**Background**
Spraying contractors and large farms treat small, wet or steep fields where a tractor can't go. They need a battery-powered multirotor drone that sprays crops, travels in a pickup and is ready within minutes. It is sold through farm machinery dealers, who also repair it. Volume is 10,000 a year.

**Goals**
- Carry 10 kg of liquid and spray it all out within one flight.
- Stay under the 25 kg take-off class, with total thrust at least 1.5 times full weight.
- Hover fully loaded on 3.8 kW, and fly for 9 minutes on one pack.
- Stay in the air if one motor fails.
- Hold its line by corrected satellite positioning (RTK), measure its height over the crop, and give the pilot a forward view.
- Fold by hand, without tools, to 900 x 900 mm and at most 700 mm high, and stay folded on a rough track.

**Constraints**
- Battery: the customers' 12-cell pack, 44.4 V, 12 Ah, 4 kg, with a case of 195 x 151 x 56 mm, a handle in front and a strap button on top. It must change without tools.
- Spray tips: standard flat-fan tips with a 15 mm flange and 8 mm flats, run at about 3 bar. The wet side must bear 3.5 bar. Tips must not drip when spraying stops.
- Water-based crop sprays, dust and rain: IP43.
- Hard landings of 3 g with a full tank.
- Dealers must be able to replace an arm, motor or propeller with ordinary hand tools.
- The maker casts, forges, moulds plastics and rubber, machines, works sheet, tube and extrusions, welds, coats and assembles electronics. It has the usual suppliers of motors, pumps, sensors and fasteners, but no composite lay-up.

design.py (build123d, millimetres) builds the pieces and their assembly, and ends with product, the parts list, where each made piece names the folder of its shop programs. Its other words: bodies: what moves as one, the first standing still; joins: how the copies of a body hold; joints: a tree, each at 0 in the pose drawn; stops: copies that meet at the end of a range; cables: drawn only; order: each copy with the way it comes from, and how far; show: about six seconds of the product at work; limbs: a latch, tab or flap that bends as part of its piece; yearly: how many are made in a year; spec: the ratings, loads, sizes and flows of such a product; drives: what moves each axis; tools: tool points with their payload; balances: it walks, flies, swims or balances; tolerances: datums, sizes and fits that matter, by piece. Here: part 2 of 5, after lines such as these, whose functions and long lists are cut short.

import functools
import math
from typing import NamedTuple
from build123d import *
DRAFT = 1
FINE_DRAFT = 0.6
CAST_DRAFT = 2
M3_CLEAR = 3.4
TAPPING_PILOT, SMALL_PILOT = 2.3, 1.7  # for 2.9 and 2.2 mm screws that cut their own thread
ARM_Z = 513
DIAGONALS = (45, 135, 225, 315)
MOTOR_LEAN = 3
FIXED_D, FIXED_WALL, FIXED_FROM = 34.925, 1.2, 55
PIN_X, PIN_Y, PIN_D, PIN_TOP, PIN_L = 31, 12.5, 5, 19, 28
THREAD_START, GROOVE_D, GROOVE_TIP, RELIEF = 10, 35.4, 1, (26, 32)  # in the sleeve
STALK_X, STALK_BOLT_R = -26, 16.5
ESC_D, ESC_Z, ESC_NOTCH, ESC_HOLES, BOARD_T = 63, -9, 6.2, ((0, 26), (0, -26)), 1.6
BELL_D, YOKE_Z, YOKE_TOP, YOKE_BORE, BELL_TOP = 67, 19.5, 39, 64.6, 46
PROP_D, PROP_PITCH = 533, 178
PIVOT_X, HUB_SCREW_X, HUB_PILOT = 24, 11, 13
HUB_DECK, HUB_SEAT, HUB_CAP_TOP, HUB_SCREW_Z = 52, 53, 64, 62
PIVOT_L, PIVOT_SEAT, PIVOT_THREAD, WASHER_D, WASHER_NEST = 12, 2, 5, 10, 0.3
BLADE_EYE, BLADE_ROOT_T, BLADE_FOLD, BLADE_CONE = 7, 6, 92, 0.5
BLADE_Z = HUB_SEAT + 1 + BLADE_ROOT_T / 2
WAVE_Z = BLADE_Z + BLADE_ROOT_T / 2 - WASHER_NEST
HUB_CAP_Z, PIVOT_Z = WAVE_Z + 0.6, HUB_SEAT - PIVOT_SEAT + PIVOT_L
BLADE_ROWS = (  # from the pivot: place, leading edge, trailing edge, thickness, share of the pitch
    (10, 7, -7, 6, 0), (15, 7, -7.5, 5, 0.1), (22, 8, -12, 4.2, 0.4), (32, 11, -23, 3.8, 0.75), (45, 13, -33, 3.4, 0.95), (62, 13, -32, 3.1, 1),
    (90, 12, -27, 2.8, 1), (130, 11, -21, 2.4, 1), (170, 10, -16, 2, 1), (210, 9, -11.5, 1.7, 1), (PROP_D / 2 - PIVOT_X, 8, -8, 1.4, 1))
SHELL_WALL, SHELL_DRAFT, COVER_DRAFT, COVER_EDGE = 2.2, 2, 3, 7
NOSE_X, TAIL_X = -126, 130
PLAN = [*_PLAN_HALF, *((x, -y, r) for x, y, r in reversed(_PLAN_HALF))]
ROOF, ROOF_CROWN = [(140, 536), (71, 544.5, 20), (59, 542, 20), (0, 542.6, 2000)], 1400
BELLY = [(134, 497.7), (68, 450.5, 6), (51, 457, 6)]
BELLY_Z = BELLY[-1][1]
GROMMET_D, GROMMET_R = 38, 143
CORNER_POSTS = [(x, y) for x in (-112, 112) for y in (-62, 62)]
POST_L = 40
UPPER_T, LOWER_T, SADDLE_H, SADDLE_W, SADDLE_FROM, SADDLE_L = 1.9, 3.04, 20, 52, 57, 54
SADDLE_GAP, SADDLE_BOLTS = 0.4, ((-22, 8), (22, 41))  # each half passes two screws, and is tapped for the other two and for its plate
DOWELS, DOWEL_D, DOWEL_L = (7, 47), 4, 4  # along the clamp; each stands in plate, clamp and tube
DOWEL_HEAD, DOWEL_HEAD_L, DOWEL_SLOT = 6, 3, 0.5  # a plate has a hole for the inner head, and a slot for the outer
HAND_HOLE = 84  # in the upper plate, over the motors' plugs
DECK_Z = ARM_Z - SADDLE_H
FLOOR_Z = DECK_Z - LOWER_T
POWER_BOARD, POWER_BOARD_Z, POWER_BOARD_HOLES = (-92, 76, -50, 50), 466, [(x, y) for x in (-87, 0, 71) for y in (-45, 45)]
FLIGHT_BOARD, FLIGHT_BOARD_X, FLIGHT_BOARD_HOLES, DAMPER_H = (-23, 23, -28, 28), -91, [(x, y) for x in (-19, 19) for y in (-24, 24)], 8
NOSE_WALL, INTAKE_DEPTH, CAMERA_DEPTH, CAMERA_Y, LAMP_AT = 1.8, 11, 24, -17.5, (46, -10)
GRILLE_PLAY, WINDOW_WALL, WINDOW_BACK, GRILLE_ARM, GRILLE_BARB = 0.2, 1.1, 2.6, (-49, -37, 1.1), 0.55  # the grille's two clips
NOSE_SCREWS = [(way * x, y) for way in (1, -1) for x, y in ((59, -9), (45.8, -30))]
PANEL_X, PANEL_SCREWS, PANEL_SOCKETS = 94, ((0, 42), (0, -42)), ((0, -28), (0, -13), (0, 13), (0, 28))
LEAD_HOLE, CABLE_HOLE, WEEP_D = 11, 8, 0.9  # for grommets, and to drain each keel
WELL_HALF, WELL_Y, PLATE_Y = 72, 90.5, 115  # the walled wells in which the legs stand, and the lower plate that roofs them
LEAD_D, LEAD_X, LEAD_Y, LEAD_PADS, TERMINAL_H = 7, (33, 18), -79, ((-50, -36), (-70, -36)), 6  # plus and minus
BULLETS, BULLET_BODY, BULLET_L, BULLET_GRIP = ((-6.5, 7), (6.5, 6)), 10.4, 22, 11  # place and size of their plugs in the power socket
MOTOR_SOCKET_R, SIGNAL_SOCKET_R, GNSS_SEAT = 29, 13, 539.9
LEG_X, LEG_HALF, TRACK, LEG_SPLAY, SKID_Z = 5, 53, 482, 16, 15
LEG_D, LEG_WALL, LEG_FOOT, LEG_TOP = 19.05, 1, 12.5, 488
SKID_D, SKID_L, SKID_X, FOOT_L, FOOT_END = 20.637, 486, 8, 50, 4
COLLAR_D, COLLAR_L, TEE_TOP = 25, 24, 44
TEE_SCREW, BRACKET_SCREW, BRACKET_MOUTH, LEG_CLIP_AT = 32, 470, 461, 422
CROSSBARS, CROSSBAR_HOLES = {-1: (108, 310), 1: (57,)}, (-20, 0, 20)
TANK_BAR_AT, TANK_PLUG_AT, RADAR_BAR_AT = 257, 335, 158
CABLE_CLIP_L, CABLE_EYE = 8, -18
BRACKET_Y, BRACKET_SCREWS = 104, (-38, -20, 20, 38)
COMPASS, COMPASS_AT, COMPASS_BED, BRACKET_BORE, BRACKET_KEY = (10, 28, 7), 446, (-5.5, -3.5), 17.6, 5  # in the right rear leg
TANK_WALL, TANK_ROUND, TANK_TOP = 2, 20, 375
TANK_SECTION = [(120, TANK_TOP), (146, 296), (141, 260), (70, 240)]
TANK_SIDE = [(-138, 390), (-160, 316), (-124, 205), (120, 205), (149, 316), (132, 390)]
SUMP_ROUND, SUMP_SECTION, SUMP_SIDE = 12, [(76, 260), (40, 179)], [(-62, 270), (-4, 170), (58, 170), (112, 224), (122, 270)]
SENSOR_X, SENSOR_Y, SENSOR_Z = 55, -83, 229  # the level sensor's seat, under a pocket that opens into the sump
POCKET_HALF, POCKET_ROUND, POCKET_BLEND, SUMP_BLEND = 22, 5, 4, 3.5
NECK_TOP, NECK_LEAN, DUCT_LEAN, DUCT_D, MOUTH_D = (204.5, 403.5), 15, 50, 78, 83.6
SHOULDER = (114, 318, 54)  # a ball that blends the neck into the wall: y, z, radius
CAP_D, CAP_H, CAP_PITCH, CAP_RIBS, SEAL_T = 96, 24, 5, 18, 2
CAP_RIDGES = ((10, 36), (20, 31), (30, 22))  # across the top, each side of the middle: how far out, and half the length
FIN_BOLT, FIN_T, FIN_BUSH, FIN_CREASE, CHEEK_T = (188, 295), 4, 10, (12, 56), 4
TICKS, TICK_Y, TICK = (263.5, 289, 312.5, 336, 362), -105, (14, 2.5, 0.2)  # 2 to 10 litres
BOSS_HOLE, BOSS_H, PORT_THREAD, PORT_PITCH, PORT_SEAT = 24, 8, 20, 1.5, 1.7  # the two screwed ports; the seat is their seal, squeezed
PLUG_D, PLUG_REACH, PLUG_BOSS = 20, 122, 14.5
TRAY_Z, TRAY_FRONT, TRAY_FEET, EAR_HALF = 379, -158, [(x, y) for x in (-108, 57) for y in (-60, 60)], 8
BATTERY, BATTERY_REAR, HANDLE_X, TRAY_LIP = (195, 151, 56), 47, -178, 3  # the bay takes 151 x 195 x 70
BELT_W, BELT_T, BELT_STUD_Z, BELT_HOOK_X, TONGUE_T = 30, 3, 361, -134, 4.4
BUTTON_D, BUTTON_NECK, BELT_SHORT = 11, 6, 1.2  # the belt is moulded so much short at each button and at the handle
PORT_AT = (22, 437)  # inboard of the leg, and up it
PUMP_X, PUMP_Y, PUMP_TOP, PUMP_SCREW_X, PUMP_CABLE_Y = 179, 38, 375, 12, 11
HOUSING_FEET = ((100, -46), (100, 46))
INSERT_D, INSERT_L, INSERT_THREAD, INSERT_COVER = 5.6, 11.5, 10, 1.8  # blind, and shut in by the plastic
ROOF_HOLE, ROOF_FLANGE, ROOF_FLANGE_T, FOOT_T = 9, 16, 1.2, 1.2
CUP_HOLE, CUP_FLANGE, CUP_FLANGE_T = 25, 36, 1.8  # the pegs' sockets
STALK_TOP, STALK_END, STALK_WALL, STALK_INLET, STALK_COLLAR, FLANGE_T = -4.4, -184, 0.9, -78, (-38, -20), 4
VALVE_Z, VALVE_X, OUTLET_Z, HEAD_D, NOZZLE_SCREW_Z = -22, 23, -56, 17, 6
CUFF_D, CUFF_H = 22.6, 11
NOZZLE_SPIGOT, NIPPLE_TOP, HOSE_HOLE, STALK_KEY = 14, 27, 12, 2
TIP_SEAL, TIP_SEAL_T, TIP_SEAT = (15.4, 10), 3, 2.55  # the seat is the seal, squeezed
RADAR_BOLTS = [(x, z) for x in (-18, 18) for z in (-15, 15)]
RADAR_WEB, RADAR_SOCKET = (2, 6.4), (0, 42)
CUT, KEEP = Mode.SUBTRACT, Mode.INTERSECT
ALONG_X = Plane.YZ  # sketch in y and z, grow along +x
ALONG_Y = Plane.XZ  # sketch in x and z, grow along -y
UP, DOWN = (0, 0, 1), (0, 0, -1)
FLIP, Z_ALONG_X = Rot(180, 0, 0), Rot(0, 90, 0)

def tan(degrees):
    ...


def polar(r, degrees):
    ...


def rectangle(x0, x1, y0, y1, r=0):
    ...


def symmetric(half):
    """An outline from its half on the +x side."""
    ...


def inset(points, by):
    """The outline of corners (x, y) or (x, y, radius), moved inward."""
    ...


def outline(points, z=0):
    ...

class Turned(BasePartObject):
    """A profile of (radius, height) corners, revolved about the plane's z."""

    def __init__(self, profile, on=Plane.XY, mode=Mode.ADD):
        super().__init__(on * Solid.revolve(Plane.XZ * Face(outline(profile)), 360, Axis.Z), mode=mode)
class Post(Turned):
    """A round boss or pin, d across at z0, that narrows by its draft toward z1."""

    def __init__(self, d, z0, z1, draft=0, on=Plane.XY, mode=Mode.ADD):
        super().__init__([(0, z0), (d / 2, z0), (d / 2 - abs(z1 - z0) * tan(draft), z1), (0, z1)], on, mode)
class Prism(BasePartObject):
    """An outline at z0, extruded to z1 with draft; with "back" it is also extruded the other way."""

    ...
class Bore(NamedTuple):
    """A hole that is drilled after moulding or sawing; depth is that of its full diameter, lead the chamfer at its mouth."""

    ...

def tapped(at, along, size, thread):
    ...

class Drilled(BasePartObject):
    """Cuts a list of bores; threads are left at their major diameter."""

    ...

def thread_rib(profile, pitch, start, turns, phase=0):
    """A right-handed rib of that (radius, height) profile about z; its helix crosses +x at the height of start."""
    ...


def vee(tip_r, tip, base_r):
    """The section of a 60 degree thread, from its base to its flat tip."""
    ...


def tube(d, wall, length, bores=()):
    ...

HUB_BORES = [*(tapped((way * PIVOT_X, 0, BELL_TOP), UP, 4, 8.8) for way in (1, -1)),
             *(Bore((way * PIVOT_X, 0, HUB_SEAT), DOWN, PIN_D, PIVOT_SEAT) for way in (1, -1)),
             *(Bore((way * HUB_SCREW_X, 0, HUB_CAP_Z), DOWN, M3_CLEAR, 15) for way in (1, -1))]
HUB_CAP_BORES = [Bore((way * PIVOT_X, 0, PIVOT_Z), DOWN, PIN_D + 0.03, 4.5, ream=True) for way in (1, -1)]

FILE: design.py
# ---------------------------------------------------------------- propellers
def hub_outline(waist, end):
    return [(PIVOT_X + end, -end + 0.5, end - 1), (PIVOT_X + end, end - 0.5, end - 1), (0, waist, 30), (-PIVOT_X - end, end - 0.5, end - 1),
            (-PIVOT_X - end, -end + 0.5, end - 1), (0, -waist, 30)]


def make_hub(machined=True):
    past, corner = math.radians(BLADE_FOLD - 90), BLADE_ROWS[0][0] - 1
    stop = PIVOT_X - (BLADE_EYE + corner * math.sin(past)) / math.cos(past)  # the folded blades meet this block
    with BuildPart() as hub:
        Prism(hub_outline(12, 7), BELL_TOP, HUB_DECK, CAST_DRAFT)
        Prism(rectangle(-stop, stop, -corner, corner, 0.5), HUB_DECK, HUB_CAP_Z, DRAFT)
        with PolarLocations(PIVOT_X, 2):
            Post(WASHER_D + 2.6, HUB_DECK, HUB_SEAT + WASHER_NEST, CAST_DRAFT)
            Post(WASHER_D + 0.3, HUB_SEAT + WASHER_NEST, HUB_SEAT, CAST_DRAFT, mode=CUT)
        Post(HUB_PILOT + 0.1, BELL_TOP, HUB_CAP_Z, -CAST_DRAFT, mode=CUT)
        with PolarLocations(HUB_SCREW_X, 2):
            Post(3.3, HUB_CAP_Z, BELL_TOP, DRAFT, mode=CUT)
        if machined:
            Drilled(HUB_BORES)
    return hub.part


def make_hub_cap(machined=True):
    """Ties the tops of the two pivots together, so that each bears its blade's pull in double shear."""
    with BuildPart() as cap:
        Prism(hub_outline(14, 7.5), HUB_CAP_Z, HUB_CAP_TOP, 4)
        fillet(cap.edges().group_by(Axis.Z)[-1], 1)
        Post(HUB_PILOT - 1, HUB_CAP_TOP, HUB_CAP_Z, 4, mode=CUT)
        with PolarLocations(PIVOT_X, 2):
            Post(9.6, HUB_CAP_TOP, PIVOT_Z, CAST_DRAFT, mode=CUT)
        with PolarLocations(HUB_SCREW_X, 2):
            Post(6.4, HUB_CAP_TOP, HUB_SCREW_Z, CAST_DRAFT, mode=CUT)
            Post(M3_CLEAR + 0.1, HUB_SCREW_Z, HUB_CAP_Z, CAST_DRAFT, mode=CUT)
        if machined:
            Drilled(HUB_CAP_BORES)
    return cap.part


def blade_section(row, hand):
    """Points of the mean line, each with half the thickness there, from the leading edge back."""
    x, lead, trail, thick, share = row
    slope, chord = share * PROP_PITCH / (2 * math.pi * (x + PIVOT_X)), lead - trail
    points = []
    for s, full in ((0, 0), (0.06, 0.5), (0.16, 0.85), (0.33, 1), (0.55, 0.85), (0.8, 0.42), (1, 0)):
        y, edge = lead - s * chord, 0.9 + (thick - 0.9) * (1 - share) ** 4
        rise = y * slope + share * 0.14 * chord * s * (1 - s) + (x - BLADE_ROWS[0][0]) * tan(BLADE_CONE)
        points.append((Vector(x, hand * y, rise), Vector(0, 0, (edge + (thick - edge) * full) / 2)))
    return points


def make_blade(hand):
    with BuildPart() as blade:
        sections = []
        for row in BLADE_ROWS:
            top, bottom = ([p + t * way for p, t in blade_section(row, hand)] for way in (1, -1))
            sections.append(Face(Wire([Edge.make_spline(top), Edge.make_line(top[-1], bottom[-1]), Edge.make_spline(bottom[::-1]),
                                       Edge.make_line(bottom[0], top[0])])))
        loft(sections)
        shank = BLADE_ROWS[0][0]
        Prism([(-BLADE_EYE, -BLADE_EYE, BLADE_EYE), (shank, -BLADE_EYE), (shank, BLADE_EYE), (-BLADE_EYE, BLADE_EYE, BLADE_EYE)], -BLADE_ROOT_T / 2,
              BLADE_ROOT_T / 2)
        Post(PIN_D + 0.2, -BLADE_ROOT_T, BLADE_ROOT_T, mode=CUT)
        Post(WASHER_D + 0.3, WAVE_Z - BLADE_Z, BLADE_ROOT_T, mode=CUT)
    return blade.part


def make_blade_ccw():
    return make_blade(1)


def make_blade_cw():
    return make_blade(-1)


# ---------------------------------------------------------------- body
def on_diagonal(angle, along, across=0):
    return tuple(Vector(along, across).rotate(Axis.Z, angle))[:2]


SIDE_POSTS = [(LEG_X, side * BRACKET_Y) for side in (1, -1)]
TOP_BOLTS, BOTTOM_BOLTS = ([on_diagonal(a, SADDLE_FROM + along, way * y) for a in DIAGONALS for y, along in SADDLE_BOLTS] for way in (-1, 1))
BRACKET_BOLTS = [(LEG_X + x, side * BRACKET_Y) for side in (-1, 1) for x in BRACKET_SCREWS]
DAMPERS = [(FLIGHT_BOARD_X + x, y) for x, y in FLIGHT_BOARD_HOLES]
COMPASS_HOLE = (LEG_X + LEG_HALF, BRACKET_Y + 1)
SLOPE = Vector(0, BELLY[1][0] - BELLY[0][0], BELLY[0][1] - BELLY[1][1])  # up the belly's left side
LEAD_HOLES = [Plane(Vector(x, -BELLY[1][0], BELLY[1][1]) + SLOPE * ((LEAD_Y + BELLY[1][0]) / SLOPE.Y), x_dir=(1, 0, 0), z_dir=(0, SLOPE.Z, -SLOPE.Y))
              for x in LEAD_X]  # z points into the shell
NOSE = Plane((NOSE_X, 0, ARM_Z), x_dir=(0, -1, 0), z_dir=(-1, 0, -tan(SHELL_DRAFT))).location
SHELL_BORES = [*(Bore(tuple((NOSE * Pos(*p)).position), (1, 0, tan(SHELL_DRAFT)), 3.2, SHELL_WALL + 0.5) for p in NOSE_SCREWS),
               *(Bore(tuple(hole.origin), tuple(hole.z_dir), LEAD_HOLE, SHELL_WALL + 0.5) for hole in LEAD_HOLES),
               *(Bore((LEG_X, way * (BELLY[1][0] - 1), BELLY[1][1]), UP, WEEP_D, 4) for way in (1, -1))]
SADDLE_BORES = [bore for y, along in SADDLE_BOLTS for bore in (
    Bore((y, SADDLE_H, along), (0, -1, 0), M3_CLEAR, SADDLE_H), tapped((-y, SADDLE_GAP, along), (0, 1, 0), 3, 11),
    tapped((-y, SADDLE_H, along), (0, -1, 0), 3, 7.2))]
SADDLE_BORES += [Bore((0, SADDLE_H, along), (0, -1, 0), DOWEL_D - 0.02, 5, ream=True) for along in DOWELS]
PLATE_DOWELS = [on_diagonal(a, SADDLE_FROM + DOWELS[0]) for a in DIAGONALS]
PLATE_SLOTS = [([on_diagonal(a, SADDLE_FROM + DOWELS[1] + way * DOWEL_SLOT) for way in (-1, 1)], DOWEL_HEAD + 0.1) for a in DIAGONALS]
CLAMP_WINDOWS = [(on_diagonal(a, SADDLE_FROM + SADDLE_L / 2), 23) for a in DIAGONALS]
LOWER_PLATE = [(-121, -73, 8), (-79, -PLATE_Y, 8), (79, -PLATE_Y, 8), (125, -69, 8), (125, -55, 4), (113, -45, 4), (113, 45, 4), (125, 55, 4), (125, 69, 8),
               (79, PLATE_Y, 8), (-79, PLATE_Y, 8), (-121, 73, 8)]
LOWER_PLATE_HOLES = [
    *((p, M3_CLEAR) for p in (*BOTTOM_BOLTS, *BRACKET_BOLTS, *CORNER_POSTS, *SIDE_POSTS)), *((p, 6.4) for p in TOP_BOLTS), *((p, 4) for p in DAMPERS),
    (COMPASS_HOLE, CABLE_HOLE), ((0, 0), 78),
    ((FLIGHT_BOARD_X, 0), 30), ((-56, 0), 24), ((56, 0), 18), ((0, 54), 16), ((0, -54), 16), ((0, 76), 18), *(((-104, y), 14) for y in (-42, 42)),
    *CLAMP_WINDOWS]
UPPER_PLATE = [(*on_diagonal(a, along, across), r) for a in DIAGONALS for along, across, r in ((113, -27, 5), (113, 27, 5), (44, 44, 25))]
UPPER_PLATE_HOLES = [*((p, M3_CLEAR) for p in TOP_BOLTS), *((p, 6.4) for p in BOTTOM_BOLTS), *CLAMP_WINDOWS, ((0, 0), HAND_HOLE)]


def cover_body(wall=0):
    """The cover's outside, or with a wall the room under it."""
    section = inset(symmetric([(140, ARM_Z - 40), *ROOF]), wall)
    crown = Axis((0, 0, ROOF[-1][1] - ROOF_CROWN), (0, 1, 0))
    with BuildPart() as body:
        revolve((ALONG_X * Face(outline(section))).rotate(crown, -8), crown, 16)
        Prism(inset(PLAN, wall), ARM_Z, ARM_Z + 40, COVER_DRAFT, mode=KEEP)
        fillet([e for e in body.edges() if e.bounding_box().min.Z > ARM_Z + 10 and len([f
                for f in body.faces() if e in f.edges() and f.bounding_box().min.Z < ARM_Z + 1]) == 1], COVER_EDGE - wall)
    return body.part


def make_top_cover():
    seat = DECK_Z + POST_L
    with BuildPart() as cover:
        add(cover_body())
        add(cover_body(SHELL_WALL) - [Pos(*p) * Post(10.4, seat + 12, seat, CAST_DRAFT, mode=Mode.PRIVATE) for p in CORNER_POSTS + SIDE_POSTS], mode=CUT)
        Prism(rectangle(-19, 19, -19, 19, 3), GNSS_SEAT + 1.5, GNSS_SEAT, COVER_DRAFT)
        Prism(inset(PLAN, 1.05), ARM_Z, ARM_Z + 2.2, COVER_DRAFT, mode=CUT)
        with PolarLocations(0, 4, DIAGONALS[0]), Locations((0, 0, ARM_Z)):
            Post(GROMMET_D, GROMMET_R - 14, GROMMET_R + 5, on=ALONG_X, mode=CUT)
        with Locations(*CORNER_POSTS, *SIDE_POSTS):
            Post(6.6, seat + 12, seat + 2, DRAFT, mode=CUT)
            Post(M3_CLEAR, seat, seat + 2, mode=CUT)
    return cover.part


def shell_body(wall=0):
    """The lower shell's outside, or with a wall the room in it."""
    with BuildPart() as body:
        Prism(inset(PLAN, wall), ARM_Z, ARM_Z - 70, SHELL_DRAFT)
        Prism(inset(symmetric([(134, ARM_Z + 20), *BELLY]), wall), -150, 150, on=ALONG_X, mode=KEEP)
        fillet([e for e in body.edges() if e.bounding_box().max.Z < ARM_Z - 10 and len([f
                for f in body.faces() if e in f.edges() and f.bounding_box().max.Z > ARM_Z - 1]) == 1], 4 - wall)
    return body.part


def leg_well(side, wall=0):
    """The room round a leg bracket; with a wall, the box that shuts it off from the boards."""
    top = FLOOR_Z if wall else FLOOR_Z + 0.5
    return Prism(inset(rectangle(LEG_X - WELL_HALF, LEG_X + WELL_HALF, side * WELL_Y, side * 135, 3), -wall), top, ARM_Z - 60, -DRAFT, mode=Mode.PRIVATE)


def well_ledge(side):
    """Roofs a well between the lower plate's edge and the shell's side."""
    half = WELL_HALF + SHELL_WALL - 0.3
    return Prism(rectangle(LEG_X - half, LEG_X + half, side * (PLATE_Y + 0.3), side * 130), FLOOR_Z - 1, FLOOR_Z + 0.5 + SHELL_WALL, DRAFT, mode=Mode.PRIVATE)


def make_lower_shell(machined=True):
    floor = BELLY_Z + SHELL_WALL
    with BuildPart() as shell:
        add(shell_body())
        bosses = [Pos(*p) * Post(12.6, ARM_Z - 64, FLOOR_Z, DRAFT, mode=Mode.PRIVATE) for p in CORNER_POSTS]
        add(shell_body(SHELL_WALL) - bosses - [leg_well(side, SHELL_WALL) + well_ledge(side) for side in (1, -1)], mode=CUT)
        # lip that stands inside the cover
        add(Prism(inset(PLAN, 1.15), ARM_Z, ARM_Z + 2, COVER_DRAFT, mode=Mode.PRIVATE) - Prism(inset(PLAN, SHELL_WALL), ARM_Z, ARM_Z + 2, mode=Mode.PRIVATE))
        with PolarLocations(0, 4, DIAGONALS[0]), Locations((0, 0, ARM_Z)):
            Post(GROMMET_D, GROMMET_R - 14, GROMMET_R + 5, on=ALONG_X, mode=CUT)
        with Locations(*CORNER_POSTS):
            Post(8.8, ARM_Z - 64, FLOOR_Z - 2, DRAFT, mode=CUT)
            Post(M3_CLEAR, FLOOR_Z - 2, FLOOR_Z, mode=CUT)
        with Locations(*POWER_BOARD_HOLES):
            Post(6.4, floor - 0.5, POWER_BOARD_Z, DRAFT)
            Post(TAPPING_PILOT, POWER_BOARD_Z, floor - 0.6, mode=CUT)
        with Locations((PANEL_X, 0)), Locations(*PANEL_SCREWS):
            Post(6.4, floor - 0.5, floor + 6, DRAFT)
            Post(TAPPING_PILOT, BELLY_Z, floor + 6, mode=CUT)
        # wells for the legs; openings for the air intake and the port panel
        for side in (1, -1):
            add(leg_well(side), mode=CUT)
        Prism(symmetric([(36, BELLY_Z + 12, 3), (37.5, ARM_Z + 3)]), NOSE_X - 2, NOSE_X + 6, on=ALONG_X, mode=CUT)
        Prism(rectangle(PANEL_X - 10, PANEL_X + 10, -36.5, 36.5, 3), BELLY_Z, floor, mode=CUT)
        if machined:
            Drilled(SHELL_BORES)
    return shell.part


def make_arm_grommet():
    with BuildPart() as grommet:
        Turned([(FIXED_D / 2 - 0.4, -7), (GROMMET_D / 2 + 0.2, -7), (GROMMET_D / 2 + 0.2, 0), (20.5, 0), (20.5, 2.5, 1), (FIXED_D / 2 - 0.4, 2.5)])
    return grommet.part


def dowel_bores(thickness, way):
    """Reamed and chamfered from the side of the clamps, in that direction."""
    return [Bore((*p, thickness if way == DOWN else 0), way, DOWEL_HEAD + 0.1, thickness + 1.5, ream=True, lead=0.3) for p in PLATE_DOWELS]


def plate(edge, holes, thickness, way):
    with BuildPart() as part:
        with BuildSketch():
            add(Face(outline(edge)))
            for at, d in holes:
                with Locations(at):
                    Circle(d / 2, mode=CUT)
            for (start, end), width in PLATE_SLOTS:
                SlotCenterPoint((Vector(start) + Vector(end)) / 2, end, width, mode=CUT)
        extrude(amount=thickness)
        Drilled(dowel_bores(thickness, way))
    return part.part


def make_lower_plate():
    return plate(LOWER_PLATE, LOWER_PLATE_HOLES, LOWER_T, DOWN)


def make_upper_plate():
    return plate(UPPER_PLATE, UPPER_PLATE_HOLES, UPPER_T, UP)


def saddle_section():
    """Half a root clamp; the two halves stay apart, so that the bolts squeeze the tube."""
    r, gap = FIXED_D / 2, SADDLE_GAP
    with BuildSketch() as section:
        with Locations((0, (SADDLE_H + gap) / 2)):
            RectangleRounded(SADDLE_W, SADDLE_H - gap, 0.6)
        Circle(r, mode=CUT)
        for way in (1, -1):
            add(Face(outline([(way * 7, SADDLE_H - 1.7, 0.4), (way * 19, SADDLE_H - 1.7, 0.8), (way * 19, 6, 0.4), (way * 14.5, 13.5, 12)])), mode=CUT)
    return section.sketch


def make_root_clamp():
    with BuildPart() as clamp:
        extrude(saddle_section(), SADDLE_L)
        Drilled(SADDLE_BORES)
    return clamp.part


def nose_body(wall=0):
    """Intake box, lamp bar and camera housing; x across, y up, z forward."""
    with BuildPart() as body:
        Prism(inset(rectangle(-50.5, 50.5, -55, -12, 3), wall), 0, INTAKE_DEPTH - wall, 3)
        Prism(inset(rectangle(-66, 66, -19.5, -0.3, 3), wall), 0, 16 - wall, 3)
        Prism(inset(symmetric([(16, -33, 4), (23, -0.9, 4)]), wall), 0, CAMERA_DEPTH - wall, 4)
    return body.part


GRILLE = symmetric([(42, -52, 2), (42, -21, 2), (20, -21, 2), (17, -33.5, 2)])

FILTER, FILTER_T = inset(GRILLE, -0.5), 10  # the pad is squeezed by the window's walls and by the grille


def intake_window(wall=0):
    return Prism(inset(GRILLE, -GRILLE_PLAY - wall), WINDOW_BACK, INTAKE_DEPTH - wall, -FINE_DRAFT if wall else FINE_DRAFT, mode=Mode.PRIVATE)


def make_nose():
    with BuildPart() as nose:
        add(nose_body())
        add(nose_body(NOSE_WALL) - intake_window(WINDOW_WALL), mode=CUT)
        add(intake_window(), mode=CUT)
        for (x, y), depth in zip(NOSE_SCREWS, (16, INTAKE_DEPTH) * 2):
            with Locations((x, y)):
                Post(6.4, depth - 1, 0, DRAFT)
                Post(TAPPING_PILOT + 0.1, 0, depth - 2, FINE_DRAFT, mode=CUT)
        with Locations((0, CAMERA_Y + 1)):
            Post(20.1, CAMERA_DEPTH - NOSE_WALL - 0.1, CAMERA_DEPTH, mode=CUT)
        with Locations(LAMP_AT, (-LAMP_AT[0], LAMP_AT[1])):
            Prism(rectangle(-6, 6, -5, 5, 1), 16 - NOSE_WALL - 0.1, 16, mode=CUT)
    return nose.part


GRILLE_X, GRILLE_CREST = GRILLE[0][0], 1.6


def make_intake_grille():
    """Holds the loose filter pad between two arms, which stand on the shell and clip behind the window's walls; a pull on the lip takes both out."""
    back, (low, high, thick), crest = INTAKE_DEPTH - NOSE_WALL, GRILLE_ARM, GRILLE_X + GRILLE_BARB
    arm = [(GRILLE_X - thick, 0), (GRILLE_X, 0), (crest, GRILLE_CREST), (crest, GRILLE_CREST + 0.6), (GRILLE_X, WINDOW_BACK + 0.15),
           (GRILLE_X - 0.1, back), (GRILLE_X - thick - 0.15, back)]
    with BuildPart() as grille:
        Prism(inset(GRILLE, 0.1), back, INTAKE_DEPTH)
        with BuildSketch(Plane.XY.offset(back)):
            with Locations(*(((column - 2.5) * 14, -47 + 4.6 * row) for column in range(6) for row in range(3 if column in (2, 3) else 6))):
                Rectangle(10.6, 3)
            add(Face(outline(inset(GRILLE, 1.6))), mode=KEEP)
        extrude(amount=NOSE_WALL, mode=CUT)
        for way in (1, -1):
            Prism([(way * x, z) for x, z in arm], -high, -low, on=ALONG_Y)
        Prism(rectangle(4 - GRILLE_X, GRILLE_X - 4, GRILLE[0][1] + 0.2, GRILLE[0][1] + 1.8, 0.5), INTAKE_DEPTH, INTAKE_DEPTH + 3, DRAFT)
    return grille.part


def make_air_filter():
    with BuildPart() as foam:
        Prism(FILTER, 0, FILTER_T)
    return foam.part


def make_port_panel():
    with BuildPart() as panel:
        Prism(rectangle(-14, 14, -48, 48, 5), 0, -2.5, DRAFT)
        with Locations(*PANEL_SOCKETS):
            Post(11, 0, -2.5, mode=CUT)
        with Locations(*PANEL_SCREWS):
            Post(3.2, 0, -2.5, mode=CUT)
        Prism(rectangle(-4.5, 4.5, -2, 2, 1), 0, -2.5, mode=CUT)
    return panel.part


def board(edge, screws, terminals=()):
    with BuildPart() as part:
        with BuildSketch():
            add(Face(outline(rectangle(*edge, 3))))
            for at, d in (*((p, 3.2) for p in screws), *((p, LEAD_D + 0.1) for p in terminals)):
                with Locations(at):
                    Circle(d / 2, mode=CUT)
        extrude(amount=BOARD_T)
    return part.part


def make_power_board():
    return board(POWER_BOARD, POWER_BOARD_HOLES, LEAD_PADS)


def make_flight_board():
    return board(FLIGHT_BOARD, FLIGHT_BOARD_HOLES)


# ---------------------------------------------------------------- landing gear; y points outward, z up the leg
LEGS = {side: Pos(LEG_X, side * TRACK / 2, SKID_Z) * Rot(0, 0, 90 - 90 * side) * Rot(LEG_SPLAY, 0, 0) for side in (-1, 1)}
IN_LEG = LEGS[1].inverse()  # the right leg's view of the aircraft
LEG_PAIR = ((-LEG_HALF, 0), (LEG_HALF, 0))
LEG_SCREWS = {-1: (TEE_SCREW, *CROSSBARS[-1], RADAR_BAR_AT, LEG_CLIP_AT), 1: (TEE_SCREW, *CROSSBARS[1], TANK_BAR_AT, LEG_CLIP_AT)}
LEG_L = LEG_TOP - LEG_FOOT
LEVEL = Rot(-LEG_SPLAY, 0, 0)
PLUG_AXIS = Plane(LEVEL * Rot(90, 0, 0))  # level, toward the tank
LEG_BORES = {side: [Bore((0, LEG_D / 2, at - LEG_FOOT), (0, -1, 0), d, LEG_D + 1) for at, d in (*((at, TAPPING_PILOT) for at in places), (BRACKET_SCREW, 3.1))]
             for side, places in LEG_SCREWS.items()}
LEG_BORES[-1].append(Bore(tuple(Vector(0, 0, TANK_PLUG_AT - LEG_FOOT) - PLUG_AXIS.z_dir * 10.5), tuple(PLUG_AXIS.z_dir), M3_CLEAR, 22))


def in_leg(x, y, z):
    return tuple((IN_LEG * Pos(x, y, z)).position)


def collar_bores(places, z=0):
    """Each screw is a cross pin through collar and tube."""
    return [Bore((x, COLLAR_D / 2, z), (0, -1, 0), 3.1, COLLAR_D + 1) for x, _ in places]


BRACKET_DECK = Pos(*in_leg(LEG_X, BRACKET_Y, FLOOR_Z)) * LEVEL
LEG_DOWN = tuple((LEVEL * Pos(DOWN)).position)
BRACKET_BORES = [
    *(tapped(tuple((BRACKET_DECK * Pos(x, 0)).position), LEG_DOWN, 3, 7.2) for x in (*BRACKET_SCREWS, 0)),
    *(Bore((*p, BRACKET_MOUTH), UP, LEG_D + 0.08, LEG_TOP - BRACKET_MOUTH, ream=True, lead=0.6) for p in LEG_PAIR), *collar_bores(LEG_PAIR, BRACKET_SCREW)]
CROSSBAR_BORES = [*collar_bores(LEG_PAIR), *(Bore((x, 5, 0), (0, -1, 0), 4.5, 11) for x in CROSSBAR_HOLES)]
CHEEK_X = FIN_T / 2 + CHEEK_T
FIN_EYE = Vector(in_leg(LEG_X, *FIN_BOLT)) - Vector(0, 0, TANK_BAR_AT)
TANK_BAR_BORES = [*collar_bores(LEG_PAIR), Bore((CHEEK_X, FIN_EYE.Y, FIN_EYE.Z), (-1, 0, 0), 4.1, 2 * CHEEK_X + 1)]
RADAR_BAR_BORES = [*collar_bores(LEG_PAIR), *(Bore((x, RADAR_WEB[1], z), (0, -1, 0), M3_CLEAR, 6) for x, z in RADAR_BOLTS)]
PORT_SCREWS = [(-PORT_AT[0], PORT_AT[1] - LEG_CLIP_AT + z) for z in (-19.5, 19.5)]
PORT_HOLDER_BORES = [*collar_bores([(0, 0)]), *(Bore((2, *p), (-1, 0, 0), M3_CLEAR, 5) for p in PORT_SCREWS),
                     *(Bore((2, -PORT_AT[0], PORT_AT[1] - LEG_CLIP_AT + z), (-1, 0, 0), LEAD_HOLE, 5) for z, _ in BULLETS)]
HOSE_EYE = (-15, 10)


def make_left_leg_tube():
    return tube(LEG_D, LEG_WALL, LEG_L, LEG_BORES[-1])


def make_right_leg_tube():
    return tube(LEG_D, LEG_WALL, LEG_L, LEG_BORES[1])


def make_skid():
    return tube(SKID_D, LEG_WALL, SKID_L)


def make_foot():
    with BuildPart() as foot:
        Turned([(1.5, 0), (SKID_Z, 0, 3), (SKID_Z, FOOT_L, 2.5), (SKID_D / 2 + 0.5, FOOT_L), (SKID_D / 2 - 0.25, FOOT_L - 2), (SKID_D / 2 - 0.25, FOOT_END),
                (1.5, FOOT_END)])
    return foot.part


def tee_rooms():
    """The leg's socket and the two halves of the skid's bore."""
    return [Post(LEG_D + 0.1, LEG_FOOT, TEE_TOP + 30, -0.55, mode=Mode.PRIVATE),
            *(Post(SKID_D + 0.1, 0, way * 60, -0.55, ALONG_X, Mode.PRIVATE) for way in (1, -1))]


def make_tee(machined=True):
    with BuildPart() as tee:
        Turned([(0, -19.4), (SKID_D / 2 + 2.7, -19), (SKID_D / 2 + 2.7, 19), (0, 19.4)], ALONG_X)
        Turned([(0, 0), (COLLAR_D / 2, 0), (COLLAR_D / 2, TEE_TOP), (0, TEE_TOP + 0.4)])
        Prism(symmetric([(18.5, 8), (18.5, 13), (11.5, 38)]), 0, 1.5, back=-1.5, on=ALONG_Y)
        for room in tee_rooms():
            add(room, mode=CUT)
        if machined:
            Drilled(collar_bores([(0, 0)], TEE_SCREW))
    return tee.part


class Collar(Turned):
    """A sleeve on a leg tube, drafted both ways from its middle; as a cutter, its bore with a lead-in at each end."""

    def __init__(self, length=COLLAR_L, mode=Mode.ADD):
        r, lean = (LEG_D / 2 + 0.05, length / 2 * tan(0.55)) if mode == CUT else (COLLAR_D / 2, -length / 2 * tan(FINE_DRAFT))
        end = [(r + lean, length / 2 - 0.6), (r + lean + 0.6, length / 2)] if mode == CUT else [(r + lean, length / 2)]
        super().__init__([(0, -length / 2), *((x, -z) for x, z in reversed(end)), (r, 0), *end, (0, length / 2)], mode=mode)


def make_crossbar(machined=True):
    with BuildPart() as bar:
        Prism(rectangle(-LEG_HALF, LEG_HALF, -5, 5), 0, 10, DRAFT, -10)
        for way in (1, -1):
            with GridLocations(20, 0, 4, 1):
                Prism(rectangle(-8.8, 8.8, -2.6, 2.6, 1), way * 10, way * 1.2, DRAFT, mode=CUT)
        with Locations(*LEG_PAIR):
            Collar()
            Collar(mode=CUT)
        if machined:
            Drilled(CROSSBAR_BORES)
    return bar.part


CHEEK = [(0, 0), (6, 0), (FIN_EYE.Y + 5.5, FIN_EYE.Z - 5), (FIN_EYE.Y + 5.5, FIN_EYE.Z + 5.2, 4), (FIN_EYE.Y - 6, FIN_EYE.Z + 3.6, 3), (0, 10)]


def make_tank_bracket(machined=True):
    """The right leg's bar, with two cheeks for the fin under the tank's neck."""
    with BuildPart() as bar:
        for way in (1, -1):
            Prism(rectangle(way * (FIN_T / 2 - 0.2), way * (CHEEK_X + 0.25), -5, 60), 0, 60, 0.55)
        Prism(CHEEK, -10, 10, on=ALONG_X, mode=KEEP)
        Prism(rectangle(-LEG_HALF, LEG_HALF, -2, 2), 0, 11, DRAFT, -11)
        Prism(rectangle(-LEG_HALF, LEG_HALF, -6, 6), 0, 1.5, back=-1.5)
        with Locations(*LEG_PAIR):
            Collar()
            Collar(mode=CUT)
        if machined:
            Drilled(TANK_BAR_BORES)
    return bar.part


PLUG_Z = (LEGS[1] * Pos(0, 0, TANK_PLUG_AT)).position.Z
PLUG_L = (LEGS[1] * Pos(0, 0, TANK_PLUG_AT)).position.Y - PLUG_REACH
PLUG_BORES = [Bore(tuple(PLUG_AXIS.z_dir * -PLUG_BOSS), tuple(PLUG_AXIS.z_dir), M3_CLEAR, PLUG_BOSS + PLUG_L + 1)]


def make_tank_plug(machined=True):
    """A level peg, hollow from below, that stands in a socket of the tank's wall; a bolt through leg and peg draws the tank onto it."""
    hollow = PLUG_D / 2 - 2.4
    with BuildPart() as plug:
        Turned([(0, 2), (PLUG_D / 2, 2), (PLUG_D / 2, PLUG_L, 1.1), (0, PLUG_L)], PLUG_AXIS)
        Prism(symmetric([(hollow + 0.3, -12), (hollow - 0.1, hollow, hollow - 0.3)]), 0, PLUG_L - 2.4, on=PLUG_AXIS, mode=CUT)
        Post(7.5, -PLUG_BOSS, -8, on=PLUG_AXIS)
        Collar(COLLAR_L + 6)
        Collar(COLLAR_L + 6, CUT)
        split(bisect_by=Plane.XY.offset(-COLLAR_L / 2))
        Post(LEG_D + 1.5, -COLLAR_L / 2, 1 - COLLAR_L / 2, 45, mode=CUT)
        if machined:
            Drilled(PLUG_BORES)
    return plug.part


def radar_web():
    return Prism(rectangle(-LEG_HALF + 4, LEG_HALF - 4, *RADAR_WEB), 0, 40, 0.55, -40, mode=Mode.PRIVATE)


def make_radar_bracket(machined=True):
    with BuildPart() as bracket:
        add(radar_web())
        Prism(symmetric([(20, -32, 6), (36, -16, 6), (60, -15), (60, 15), (36, 16, 6), (20, 32, 6)]), -20, 20, on=ALONG_Y, mode=KEEP)
        Prism(rectangle(-LEG_HALF, LEG_HALF, -5, RADAR_WEB[0] + 1), 0, 1.3, back=-1.3)
        with Locations(*LEG_PAIR):
            Collar(36)
            Collar(36, CUT)
        if machined:
            Drilled(RADAR_BAR_BORES)
    return bracket.part


def clip_collar(length):
    with BuildPart() as collar:
        Collar(length)
        with Locations(HOSE_EYE):
            Post(13, -3, 3)
            Post(9, -4, 4, mode=CUT)
        Collar(length, CUT)
    return collar.part


def make_cable_clip():
    """Its thin jaws spring onto the left rear leg, over the tank's peg; the radar's cable snaps into its eye."""
    bore = LEG_D - 0.4
    with BuildPart() as clip:
        Post(bore + 3, 0, CABLE_CLIP_L)
        Prism(rectangle(CABLE_EYE, 0, -0.75, 0.75), 0, CABLE_CLIP_L)
        with Locations((CABLE_EYE, 0)):
            Post(7.2, 0, CABLE_CLIP_L)
            Post(4.2, 0, CABLE_CLIP_L, mode=CUT)
        Post(bore, 0, CABLE_CLIP_L, mode=CUT)
        Prism([(0, 8.3), (5, 8.3), (12, 13), (12, -13), (5, -8.3), (0, -8.3)], 0, CABLE_CLIP_L, mode=CUT)
        Prism(rectangle(CABLE_EYE - 5, CABLE_EYE, -1.6, 1.6), 0, CABLE_CLIP_L, mode=CUT)
    return clip.part


def make_leg_clip(machined=True):
    with BuildPart() as clip:
        add(clip_collar(COLLAR_L / 2))
        if machined:
            Drilled(collar_bores([(0, 0)]))
    return clip.part


def make_port_holder(machined=True):
    """A leg clip with a paddle for the power socket."""
    top = PORT_SCREWS[1][1] + 4.2
    with BuildPart() as holder:
        Prism(rectangle(-2, 2, -PORT_AT[0] - 10, -11), 0, top, FINE_DRAFT, -COLLAR_L / 2)
        Prism([(0, -PORT_AT[0] - 10), (0, -8), (-9, -6)], 0, 1.3, back=-1.3)
        add(clip_collar(COLLAR_L))
        Collar(mode=CUT)
        if machined:
            Drilled(PORT_HOLDER_BORES)
    return holder.part


def bracket_opening(top):
    """Over each leg; it passes the compass's carrier, and its flat keys it."""
    with BuildPart(mode=Mode.PRIVATE) as opening:
        Post(BRACKET_BORE, LEG_TOP, top, FINE_DRAFT)
        Prism(rectangle(-10, 10, -10, BRACKET_KEY), LEG_TOP, top, FINE_DRAFT, mode=KEEP)
    return opening.part


def make_leg_bracket(machined=True):
    """Joins a pair of legs to the lower plate; they are bonded in its reamed sockets, and bolted through."""
    top, mouth = LEG_TOP + 14, BRACKET_MOUTH
    with BuildPart() as bracket:
        with Locations(*LEG_PAIR):
            Post(COLLAR_D + 2 * (top - BRACKET_SCREW) * tan(DRAFT), top, mouth, DRAFT)
        Prism(rectangle(-LEG_HALF, LEG_HALF, -2, 2), top, mouth + 3, DRAFT)
        with Locations(*((x, 0) for x in (*BRACKET_SCREWS, 0))):
            Prism(rectangle(-3.8, 3.8, -6.8, 3.8, 3.5), top, LEG_TOP - 4, DRAFT)
        with Locations(BRACKET_DECK):
            Prism(rectangle(-LEG_HALF - 15, LEG_HALF + 15, -12, 12, 4), 0, -2.5)
            Prism(rectangle(-90, 90, -30, 30), 0, 30, mode=CUT)
            Prism(rectangle(-90, 90, 12, 30), -0.1, 30, mode=CUT)
        with Locations(*LEG_PAIR):
            Post(LEG_D - 0.9, LEG_TOP, mouth, -FINE_DRAFT, mode=CUT)
            add(bracket_opening(top), mode=CUT)
        if machined:
            Drilled(BRACKET_BORES)
    return bracket.part


def make_compass_carrier():
    """Slides down a leg, one way round only, and is pinned by the leg's two cross screws, which set the compass's heading"""
    (back, bed), half, (wide, long, _) = COMPASS_BED, 6.3, COMPASS
    with BuildPart() as carrier:
        Prism(rectangle(-half, half, LEG_CLIP_AT - 5, LEG_TOP + 2, 2), -bed, -back, on=ALONG_Y)
        with Locations((0, 0, COMPASS_AT)):
            Prism(rectangle(-half, half, -long / 2 - 1.3, long / 2 + 1.3), -bed, -bed - 1.5, on=ALONG_Y)
            Prism(rectangle(-wide / 2 - 0.05, wide / 2 + 0.05, -long / 2 - 0.05, long / 2 + 0.05, 1), -bed, -bed - 1.5, on=ALONG_Y, mode=CUT)
        for at, bore in ((LEG_CLIP_AT, TAPPING_PILOT), (BRACKET_SCREW, 3.1)):
            with Locations((0, 0, at)):
                Post(6.4, -bed, 0.4 - BRACKET_KEY, DRAFT, ALONG_Y)
                Post(6.4, -back, 7.7, DRAFT, ALONG_Y)
                for end in (-BRACKET_KEY, 8):
                    Post(bore, -(back + bed) / 2, end, -FINE_DRAFT, ALONG_Y, CUT)
    return carrier.part


# ---------------------------------------------------------------- tank
NECK = Pos(LEG_X, *NECK_TOP) * Rot(-NECK_LEAN, 0, 0)
CAP_THREAD_Z, THREAD_H = -12, 1.2


def tank_top(x):
    return TANK_TOP - abs(x - LEG_X) * tan(FINE_DRAFT)


def boss_top(x):
    """The face of a boss in the tank's top."""
    return tank_top(x - math.copysign(ROOF_FLANGE / 2 - 2, x)) + ROOF_FLANGE_T


def on_facet(a, b, share, x):
    """A place on the tank's facet from section corner a to b, with z pointing into the tank."""
    along = (Vector(0, *b) - Vector(0, *a)).normalized()
    inward = Vector(0, along.Z, -along.Y)
    spot = Vector(x, 0, 0) + Vector(0, *a) * (1 - share) + Vector(0, *b) * share + inward * (abs(x - LEG_X) * tan(FINE_DRAFT))
    return Plane(spot, z_dir=inward - Vector(math.copysign(tan(FINE_DRAFT), x - LEG_X), 0, 0))


POCKET_SECTION = [(SENSOR_Y - POCKET_HALF - 3, 266), (SENSOR_Y - POCKET_HALF, SENSOR_Z), (-30, SENSOR_Z), (-30, 266)]
POCKET_SIDE = [(LEG_X - 30, 270), (LEG_X - 10, SENSOR_Z - 10), (SENSOR_X + POCKET_HALF, SENSOR_Z - 10), (SENSOR_X + POCKET_HALF + 4, 270)]
LEVEL_SENSOR = on_facet((SENSOR_Y + POCKET_HALF, SENSOR_Z), (SENSOR_Y - POCKET_HALF, SENSOR_Z), 0.5, SENSOR_X)
OUTLET = Plane((SUMP_SIDE[2][0] + 24, 0, SUMP_SIDE[2][1] + 24), x_dir=(0, 1, 0), z_dir=(-1, 0, 1))
PLUG_SEATS = [(LEG_X + x, -PLUG_REACH, PLUG_Z) for x, _ in LEG_PAIR]
_PLUG_WALLS = [on_facet(*((-y, z) for y, z in TANK_SECTION[1::-1]), 0.5, x) for x, _, _ in PLUG_SEATS]
CUPS = [Plane(seat, x_dir=(wall.z_dir.X, 0, wall.z_dir.Z), z_dir=(0, -1, 0)).location for seat, wall in zip(PLUG_SEATS, _PLUG_WALLS)]  # z points out
CUP_FACE = Plane(CUPS[0].inverse() * _PLUG_WALLS[0].location * FLIP)  # the tank's wall, as a socket sees it
TANK_BORES = [
    *(Bore((x, y, tank_top(x)), DOWN, ROOF_HOLE, 4) for x, y in (*TRAY_FEET, *HOUSING_FEET)),
    *(Bore((x, y - 15, z), (0, 1, 0), CUP_HOLE, 14) for x, y, z in PLUG_SEATS),
    Bore((LEG_X + FIN_T / 2, *FIN_BOLT), (-1, 0, 0), FIN_BUSH - 0.1, FIN_T + 1),
    *(Bore(tuple(port.origin), tuple(port.z_dir), BOSS_HOLE, 8) for port in (OUTLET, LEVEL_SENSOR))]


def rounded_block(section, side, radius, wall):
    """Where a front outline and a side outline overlap, with all edges round."""
    with BuildPart() as block:
        Prism(inset(section, radius), LEG_X, 200, FINE_DRAFT, -200, ALONG_X)
        Prism(inset(side, radius), -200, 200, on=ALONG_Y, mode=KEEP)
        offset(amount=radius - wall, kind=Kind.ARC)
    return block.part


def tick(z):
    """A mark of the scale on the tank's front."""
    top, knee, low = (Vector(x, 0, height) for x, height in TANK_SIDE[:3])
    way = (top if z > knee.Z else low) - knee
    face = Plane(knee + way * ((z - knee.Z) / way.Z) + Vector(0, TICK_Y, 0), x_dir=(0, 1, 0), z_dir=(abs(way.Z), 0, -way.X * math.copysign(1, way.Z)))
    return Prism(rectangle(-TICK[0] / 2 - 1, TICK[0] / 2 + 1, -TICK[1] / 2 - 1, TICK[1] / 2 + 1), -1, TICK[2] + (0.2 if abs(z - knee.Z) < 5 else 0), 45, on=face,
                 mode=Mode.PRIVATE)


def tank_body(wall=0):
    """The tank's outside, or with a wall the liquid's room."""
    bend = DUCT_LEAN - NECK_LEAN
    with BuildPart() as body:
        add(rounded_block(symmetric(SUMP_SECTION), SUMP_SIDE, SUMP_ROUND, wall))
        add(rounded_block(POCKET_SECTION, POCKET_SIDE, POCKET_ROUND, wall))
        fillet(body.edges(Select.NEW), POCKET_BLEND + wall)
        add(rounded_block(symmetric(TANK_SECTION), TANK_SIDE, TANK_ROUND, wall))
        fillet(body.edges(Select.NEW), SUMP_BLEND + wall)
        with BuildLine(Plane(NECK * Plane.YZ.location)) as duct:
            straight = Line((0, -10), (0, -24))
            elbow = JernArc(straight @ 1, straight % 1, 50, -bend)
            PolarLine(elbow @ 1, 90, direction=elbow % 1)
        with BuildSketch(Plane(NECK).offset(-10)):
            Circle(DUCT_D / 2 - wall)
        sweep(path=duct.line)
        with Locations(Pos(LEG_X, *SHOULDER[:2]) * Rot(0, 0, -90)):
            Sphere(SHOULDER[2] - wall)
        with Locations(NECK):
            Turned([(0, 0), (MOUTH_D / 2 - wall, 0), (MOUTH_D / 2 - wall, -18), (DUCT_D / 2 - wall - 1, -26), (0, -26)])
        if wall:  # the crease where the two walls are pinched into the fin
            along = duct.line.edges().sort_by(Axis.Y)[0]
            way = (along @ 1 - along @ 0).normalized()
            Prism(symmetric([(0.35, 1.05), (1.6, -0.5)]), *FIN_CREASE, on=Plane(along @ 0 + Vector(0, -way.Z, way.Y) * (DUCT_D / 2 - wall), (1, 0, 0), way))
        else:
            add(NECK * thread_rib(vee(MOUTH_D / 2 + THREAD_H, 0.8, MOUTH_D / 2 - 0.5), CAP_PITCH, CAP_THREAD_Z, 1.5))
            y, z = FIN_BOLT
            Prism([(y - 26, z - 6), (y - 1, z - 15, 10), (y + 14, z - 1, 10), (y + 10, z + 28)], LEG_X - FIN_T / 2, LEG_X + FIN_T / 2, on=ALONG_X)
            add([tick(z) for z in TICKS], mode=CUT)
    return body.part


def make_tank(machined=True):
    with BuildPart() as tank:
        add(tank_body())
        add(tank_body(TANK_WALL), mode=CUT)
        if machined:
            Drilled(TANK_BORES)
    return tank.part


def insert_room():
    """The outside of a knurled insert with two grooves; it hangs from its origin."""
    r = INSERT_D / 2
    grooves = [corner for z in (-3, -7.5) for corner in ((r, z), (r - 0.5, z), (r - 0.5, z - 1.5), (r, z - 1.5))]
    return Turned([(0, 0), (r, 0), *grooves, (r, -INSERT_L), (0, -INSERT_L)], mode=Mode.PRIVATE)


def make_tank_socket():
    """A shut cup for a leg's peg, moulded round a blind insert; a hot plate welds its flange to the tank's wall. Its inside is"""
    r, end, high = CUP_HOLE / 2 - 0.05, -INSERT_L - INSERT_COVER, 20
    with BuildPart() as socket:
        Post(CUP_FLANGE, 0, high)
        Prism(rectangle(-60, 60, -60, 60), 0, high, on=CUP_FACE, mode=KEEP)
        Turned([(0, end), (4.6, end, 1), (4.8, -2.2, 1), (r - 0.25, -2.2, 2), (r, high), (0, high)])
        Prism(rectangle(-60, 60, -60, 60), CUP_FLANGE_T, 40, on=CUP_FACE, mode=CUT)
        Post(PLUG_D + 0.2, 0, high, -FINE_DRAFT, mode=CUT)
        add(insert_room(), mode=CUT)
    return socket.part


def make_roof_boss():
    """Is moulded round a blind insert, and spun into the tank's top until it welds"""
    r, end = ROOF_HOLE / 2 - 0.03, -INSERT_L - INSERT_COVER
    with BuildPart() as boss:
        Turned([(0, 0), (ROOF_FLANGE / 2, 0), (ROOF_FLANGE / 2, -ROOF_FLANGE_T), (r, -ROOF_FLANGE_T), (r - 0.2, end, 1), (0, end)])
        add(insert_room(), mode=CUT)
    return boss.part


CAP_CEILING = 0.85 * SEAL_T
CAP_RIM, CAP_BORE, CAP_GROOVE, CAP_RELIEF = CAP_CEILING + 2.4 - CAP_H, MOUTH_D + 0.5, MOUTH_D + 2 * THREAD_H + 0.6, 8


def make_tank_cap(machined=True):
    """The thread is cut, not moulded on a turning core"""
    bore, outside, top = CAP_BORE / 2, CAP_GROOVE / 2 + 2.2, CAP_RIM + CAP_H
    with BuildPart() as cap:
        Turned([(3, CAP_CEILING), (3, top), (outside, top, 2), (outside + 0.5, CAP_RIM), (bore + 0.22, CAP_RIM), (bore, CAP_CEILING)])
        with PolarLocations(0, CAP_RIBS):
            Prism(rectangle(outside - 0.5, CAP_D / 2, -3, 3, 1), CAP_RIM, top - 2, DRAFT)
        with PolarLocations(0, 2):
            for y, half in CAP_RIDGES:
                Prism(rectangle(-half, half, y - 0.9, y + 0.9, 0.6), top, top + 0.8, DRAFT)
        if machined:
            Turned(rectangle(bore - 1, CAP_GROOVE / 2 + 0.1, CAP_CEILING - CAP_RELIEF, CAP_CEILING), mode=CUT)
            for k in range(-2, 2):
                add(thread_rib(vee(CAP_GROOVE / 2, GROOVE_TIP, bore - 0.3), CAP_PITCH, CAP_THREAD_Z + 0.15, 1, 360 * k - 135), mode=CUT)
    return cap.part


CAP_SEAL = (CAP_GROOVE + 0.26, MOUTH_D - 12)


def make_cap_seal():
    with BuildPart() as seal:
        Turned(rectangle(CAP_SEAL[1] / 2, CAP_SEAL[0] / 2, 0, SEAL_T))
    return seal.part


# ---------------------------------------------------------------- battery bay and pumps
TRAY_WALL = 2.4
TRAY_BORES = [Bore((TRAY_FRONT, 0, BELT_STUD_Z), (1, 0, 0), M3_CLEAR, 9)]
BATTERY_FRONT, BATTERY_TOP = BATTERY_REAR - BATTERY[0], TRAY_Z + BATTERY[2]
BAY = [(x, way * (BATTERY[1] / 2 + 0.3), r) for way in (-1, 1) for x, r in ((TRAY_FRONT - 20, 0), (BATTERY_REAR + 0.2, 2))[::-way]]
TRAY_RIM = [(TRAY_FRONT, TRAY_Z), (TRAY_FRONT + 12, TRAY_Z + 22, 4), (-70, TRAY_Z + 22, 10), (-30, BATTERY_TOP + 3), (80, BATTERY_TOP + 3)]


def make_battery_tray(machined=True):
    under = TRAY_Z - TRAY_WALL
    with BuildPart() as tray:
        Prism(inset(BAY, -TRAY_WALL), under, BATTERY_TOP + 4, -FINE_DRAFT)
        Prism(BAY, TRAY_Z, BATTERY_TOP + 4, -FINE_DRAFT, mode=CUT)
        Prism([*TRAY_RIM, (80, under - 1), (TRAY_FRONT, under - 1)], -100, 100, on=ALONG_Y, mode=KEEP)
        # lip behind which the battery drops, and tongue for the belt's stud
        Prism(rectangle(BATTERY_FRONT - 3, BATTERY_FRONT - 0.3, -43, 43, 1), TRAY_Z, TRAY_Z + TRAY_LIP, DRAFT)
        Prism(rectangle(TRAY_FRONT, TRAY_FRONT + TONGUE_T, -26, 26, 1), under, BELT_STUD_Z - 8, FINE_DRAFT)
        for x, y in TRAY_FEET:
            if x > BATTERY_REAR:  # an ear, under a rib that tapers up the wall
                wall = BATTERY_REAR + TRAY_WALL
                Prism([(BATTERY_REAR + 1, under), (x + EAR_HALF, under), (x + EAR_HALF, TRAY_Z), (wall + 1.6, TRAY_Z), (wall + 1, BATTERY_TOP + 3),
                       (BATTERY_REAR + 1, BATTERY_TOP + 3)], -y - EAR_HALF, -y + EAR_HALF, on=ALONG_Y)
            with Locations((x, y)):
                Post(13, under, boss_top(x), DRAFT)
                Post(8.4, TRAY_Z, boss_top(x) + FOOT_T, DRAFT, mode=CUT)
                Post(M3_CLEAR, TRAY_Z, boss_top(x), mode=CUT)
        with Locations((-42, 0)), GridLocations(52, 56, 2, 2):
            Prism(rectangle(-21, 21, -21, 21, 6), under, TRAY_Z, mode=CUT)
        if machined:
            Drilled(TRAY_BORES)
    return tray.part


BELT_LINE = [(BELT_HOOK_X + 12, BATTERY_TOP), (HANDLE_X + BELT_SHORT, BATTERY_TOP, 5), (HANDLE_X + BELT_SHORT, TRAY_Z + 4, 4),
             (TRAY_FRONT - 0.1, BELT_STUD_Z + 10, 4), (TRAY_FRONT - 0.1, BELT_STUD_Z - 10, 20), (TRAY_FRONT - 5, 302)]


def make_battery_belt():
    """Drawn slack: it is stretched by 4 mm in all, with some 15 N, over the battery's button, its handle and the tray's stud, and holds it down behind the lip."""
    inner = [*BELT_LINE, (0, BELT_LINE[-1][1]), (0, BATTERY_TOP)]
    with BuildPart() as belt:
        Prism(inset(inner, -BELT_T), -BELT_W / 2, BELT_W / 2, on=ALONG_Y)
        Prism(inner, -BELT_W, BELT_W, on=ALONG_Y, mode=CUT)
        Prism(rectangle(-200, BELT_LINE[0][0], BELT_LINE[-1][1] + 1, 500), -BELT_W, BELT_W, on=ALONG_Y, mode=KEEP)
        with Locations((BELT_HOOK_X - BELT_SHORT, 0)):
            Post(BUTTON_NECK, BATTERY_TOP - 1, BATTERY_TOP + 4, mode=CUT)
        with Locations((0, 0, BELT_STUD_Z + BELT_SHORT)):
            Post(BUTTON_NECK, TRAY_FRONT - 5, TRAY_FRONT + 1, on=ALONG_X, mode=CUT)
        with Locations(*((0, 0, BELT_STUD_Z - 22 - 13 * k) for k in range(3))):
            Prism(rectangle(-5, 5, -2.5, 2.5, 1.5), TRAY_FRONT - 10, TRAY_FRONT + 2, on=ALONG_X, mode=CUT)
    return belt.part


HOUSING_BOTTOM, HOUSING_STEP = 271, 345


def housing_body(wall=0):
    with BuildPart() as body:
        Prism(inset(rectangle(PUMP_X - 29.5, PUMP_X + 29.5, -87, 87, 10), wall), HOUSING_BOTTOM, HOUSING_STEP - wall, DRAFT)
        fillet(body.edges().group_by(Axis.Z)[-1], 5 - wall)
        Prism(inset(rectangle(PUMP_X - 27, PUMP_X + 27, -70, 70, 10), wall), HOUSING_STEP - 12, PUMP_TOP + TRAY_WALL - wall, CAST_DRAFT)
        fillet(body.edges().group_by(Axis.Z)[-1], 4 - wall)
    return body.part


TONGUE = rectangle(HOUSING_FEET[0][0] - 9, PUMP_X - 18, -57, 57, 6)


def boss_grooves():
    """Under the tongue, for the flanges of its two bosses."""
    half = ROOF_FLANGE / 2 + 0.4
    return [Prism(rectangle(0, x + half, y - half, y + half), PUMP_TOP - 3, boss_top(x), mode=Mode.PRIVATE) for x, y in HOUSING_FEET]


def make_pump_housing():
    """Its tongue lies on the tank's top; the pumps hang from its roof."""
    top = PUMP_TOP + TRAY_WALL
    with BuildPart() as housing:
        Prism(TONGUE, PUMP_TOP - 2, top, DRAFT)
        Prism([(80, tank_top(80)), (PUMP_X, tank_top(PUMP_X)), (PUMP_X, 0), (80, 0)], -70, 70, on=ALONG_Y, mode=CUT)
        add(housing_body())
        with Locations((0, -38), (0, 0), (0, 38)):
            Prism(rectangle(HOUSING_FEET[0][0] - 6, PUMP_X - 20, -1, 1), top, top + 5, DRAFT)
        with Locations(*HOUSING_FEET):
            Post(M3_CLEAR, PUMP_TOP - 2, top, mode=CUT)
        add(boss_grooves(), mode=CUT)
        add(housing_body(TRAY_WALL), mode=CUT)
        with Locations((PUMP_X, 0)), GridLocations(2 * PUMP_SCREW_X, 2 * PUMP_Y, 2, 2):
            Post(M3_CLEAR, PUMP_TOP, top, mode=CUT)
        with Locations((PUMP_X, -PUMP_CABLE_Y), (PUMP_X, PUMP_CABLE_Y)):
            Post(CABLE_HOLE, PUMP_TOP, top, mode=CUT)
    return housing.part

# ---------------------------------------------------------------- sprinklers
STALK_L = STALK_TOP - STALK_END
STALK_BORES = [Bore((-LEG_D / 2, 0, STALK_INLET - STALK_END), (1, 0, 0), HOSE_HOLE, 5), Bore((LEG_D / 2, 0, NOZZLE_SCREW_Z), (-1, 0, 0), 2.4, 2),
               Bore((LEG_D / 2, 0, STALK_L - 1), (-1, 0, 0), 3, 2)]  # the last is a notch for the flange's key
CUFF_SEAT = CUFF_D / 2 - 0.6
CUFF_BORES = [Bore((CUFF_SEAT, 0, NOZZLE_SCREW_Z), (-1, 0, 0), 2.4, 2)]
NOZZLE_BORES = [Bore((LEG_D / 2 - STALK_WALL, 0, NOZZLE_SCREW_Z), (-1, 0, 0), SMALL_PILOT, 5.6)]
HEADS = (Pos(0, 0, OUTLET_Z) * Rot(180, 0, 0), Pos(VALVE_X, 0, VALVE_Z) * Rot(0, 90, 0))  # z points out of the body
LUG_Z, CAP_END, PLUNGER_D, PLUNGER_L = -9.5, TIP_SEAT + 2, 6.6, 10


def make_stalk_flange(side):
    """The plate follows the motor's lean, the socket stands upright; its key turns the spray across the flight."""
    with BuildPart() as flange:
        Post(24.2, 2, STALK_COLLAR[1], FINE_DRAFT)
        with Locations(Rot(side * MOTOR_LEAN, 0, 0)):
            Prism([(*polar(STALK_BOLT_R + 10, a), 5) for a in (0, 120, 240)], 0, -FLANGE_T, DRAFT)
            Post(60, 0, 5, mode=CUT)
        Post(LEG_D + 0.1, STALK_TOP, STALK_COLLAR[1], -FINE_DRAFT, mode=CUT)
        Prism(rectangle(LEG_D / 2 - 1.5, LEG_D / 2 + 1, -STALK_KEY / 2, STALK_KEY / 2), STALK_TOP, STALK_TOP - 1.9, DRAFT)
        with PolarLocations(STALK_BOLT_R, 3):
            Post(3.6, 2, -FLANGE_T - 1.5, mode=CUT)
    return flange.part


def make_stalk_flange_odd():
    return make_stalk_flange(1)


def make_stalk_flange_even():
    return make_stalk_flange(-1)


def make_stalk():
    return tube(LEG_D, STALK_WALL, STALK_L, STALK_BORES)


def make_stalk_collar():
    with BuildPart() as collar:
        Turned([(LEG_D / 2 - 0.22, STALK_COLLAR[0]), (11.5, STALK_COLLAR[0], 1), (12.8, STALK_COLLAR[1] - 4), (12.8, STALK_COLLAR[1], 1),
                (LEG_D / 2 - 0.22, STALK_COLLAR[1])])
    return collar.part


def make_stalk_cuff(machined=True):
    """Backs the stalk's thin end round the nozzle's spigot; the nozzle's screw passes it."""
    with BuildPart() as cuff:
        Post(CUFF_D, 0, CUFF_H, DRAFT)
        Prism(rectangle(-3, 3, -15.5, -9, 1), 0, CUFF_H - 1, DRAFT)
        Prism(rectangle(-0.8, 0.8, -17, -12), CUFF_H, 0, DRAFT, mode=CUT)
        Prism(rectangle(CUFF_SEAT + 0.05, CUFF_D, -6, 6), 2.5, CUFF_H, -FINE_DRAFT, mode=CUT)
        Post(LEG_D + 0.1, CUFF_H, 0, -FINE_DRAFT, mode=CUT)
        if machined:
            Drilled(CUFF_BORES)
    return cuff.part
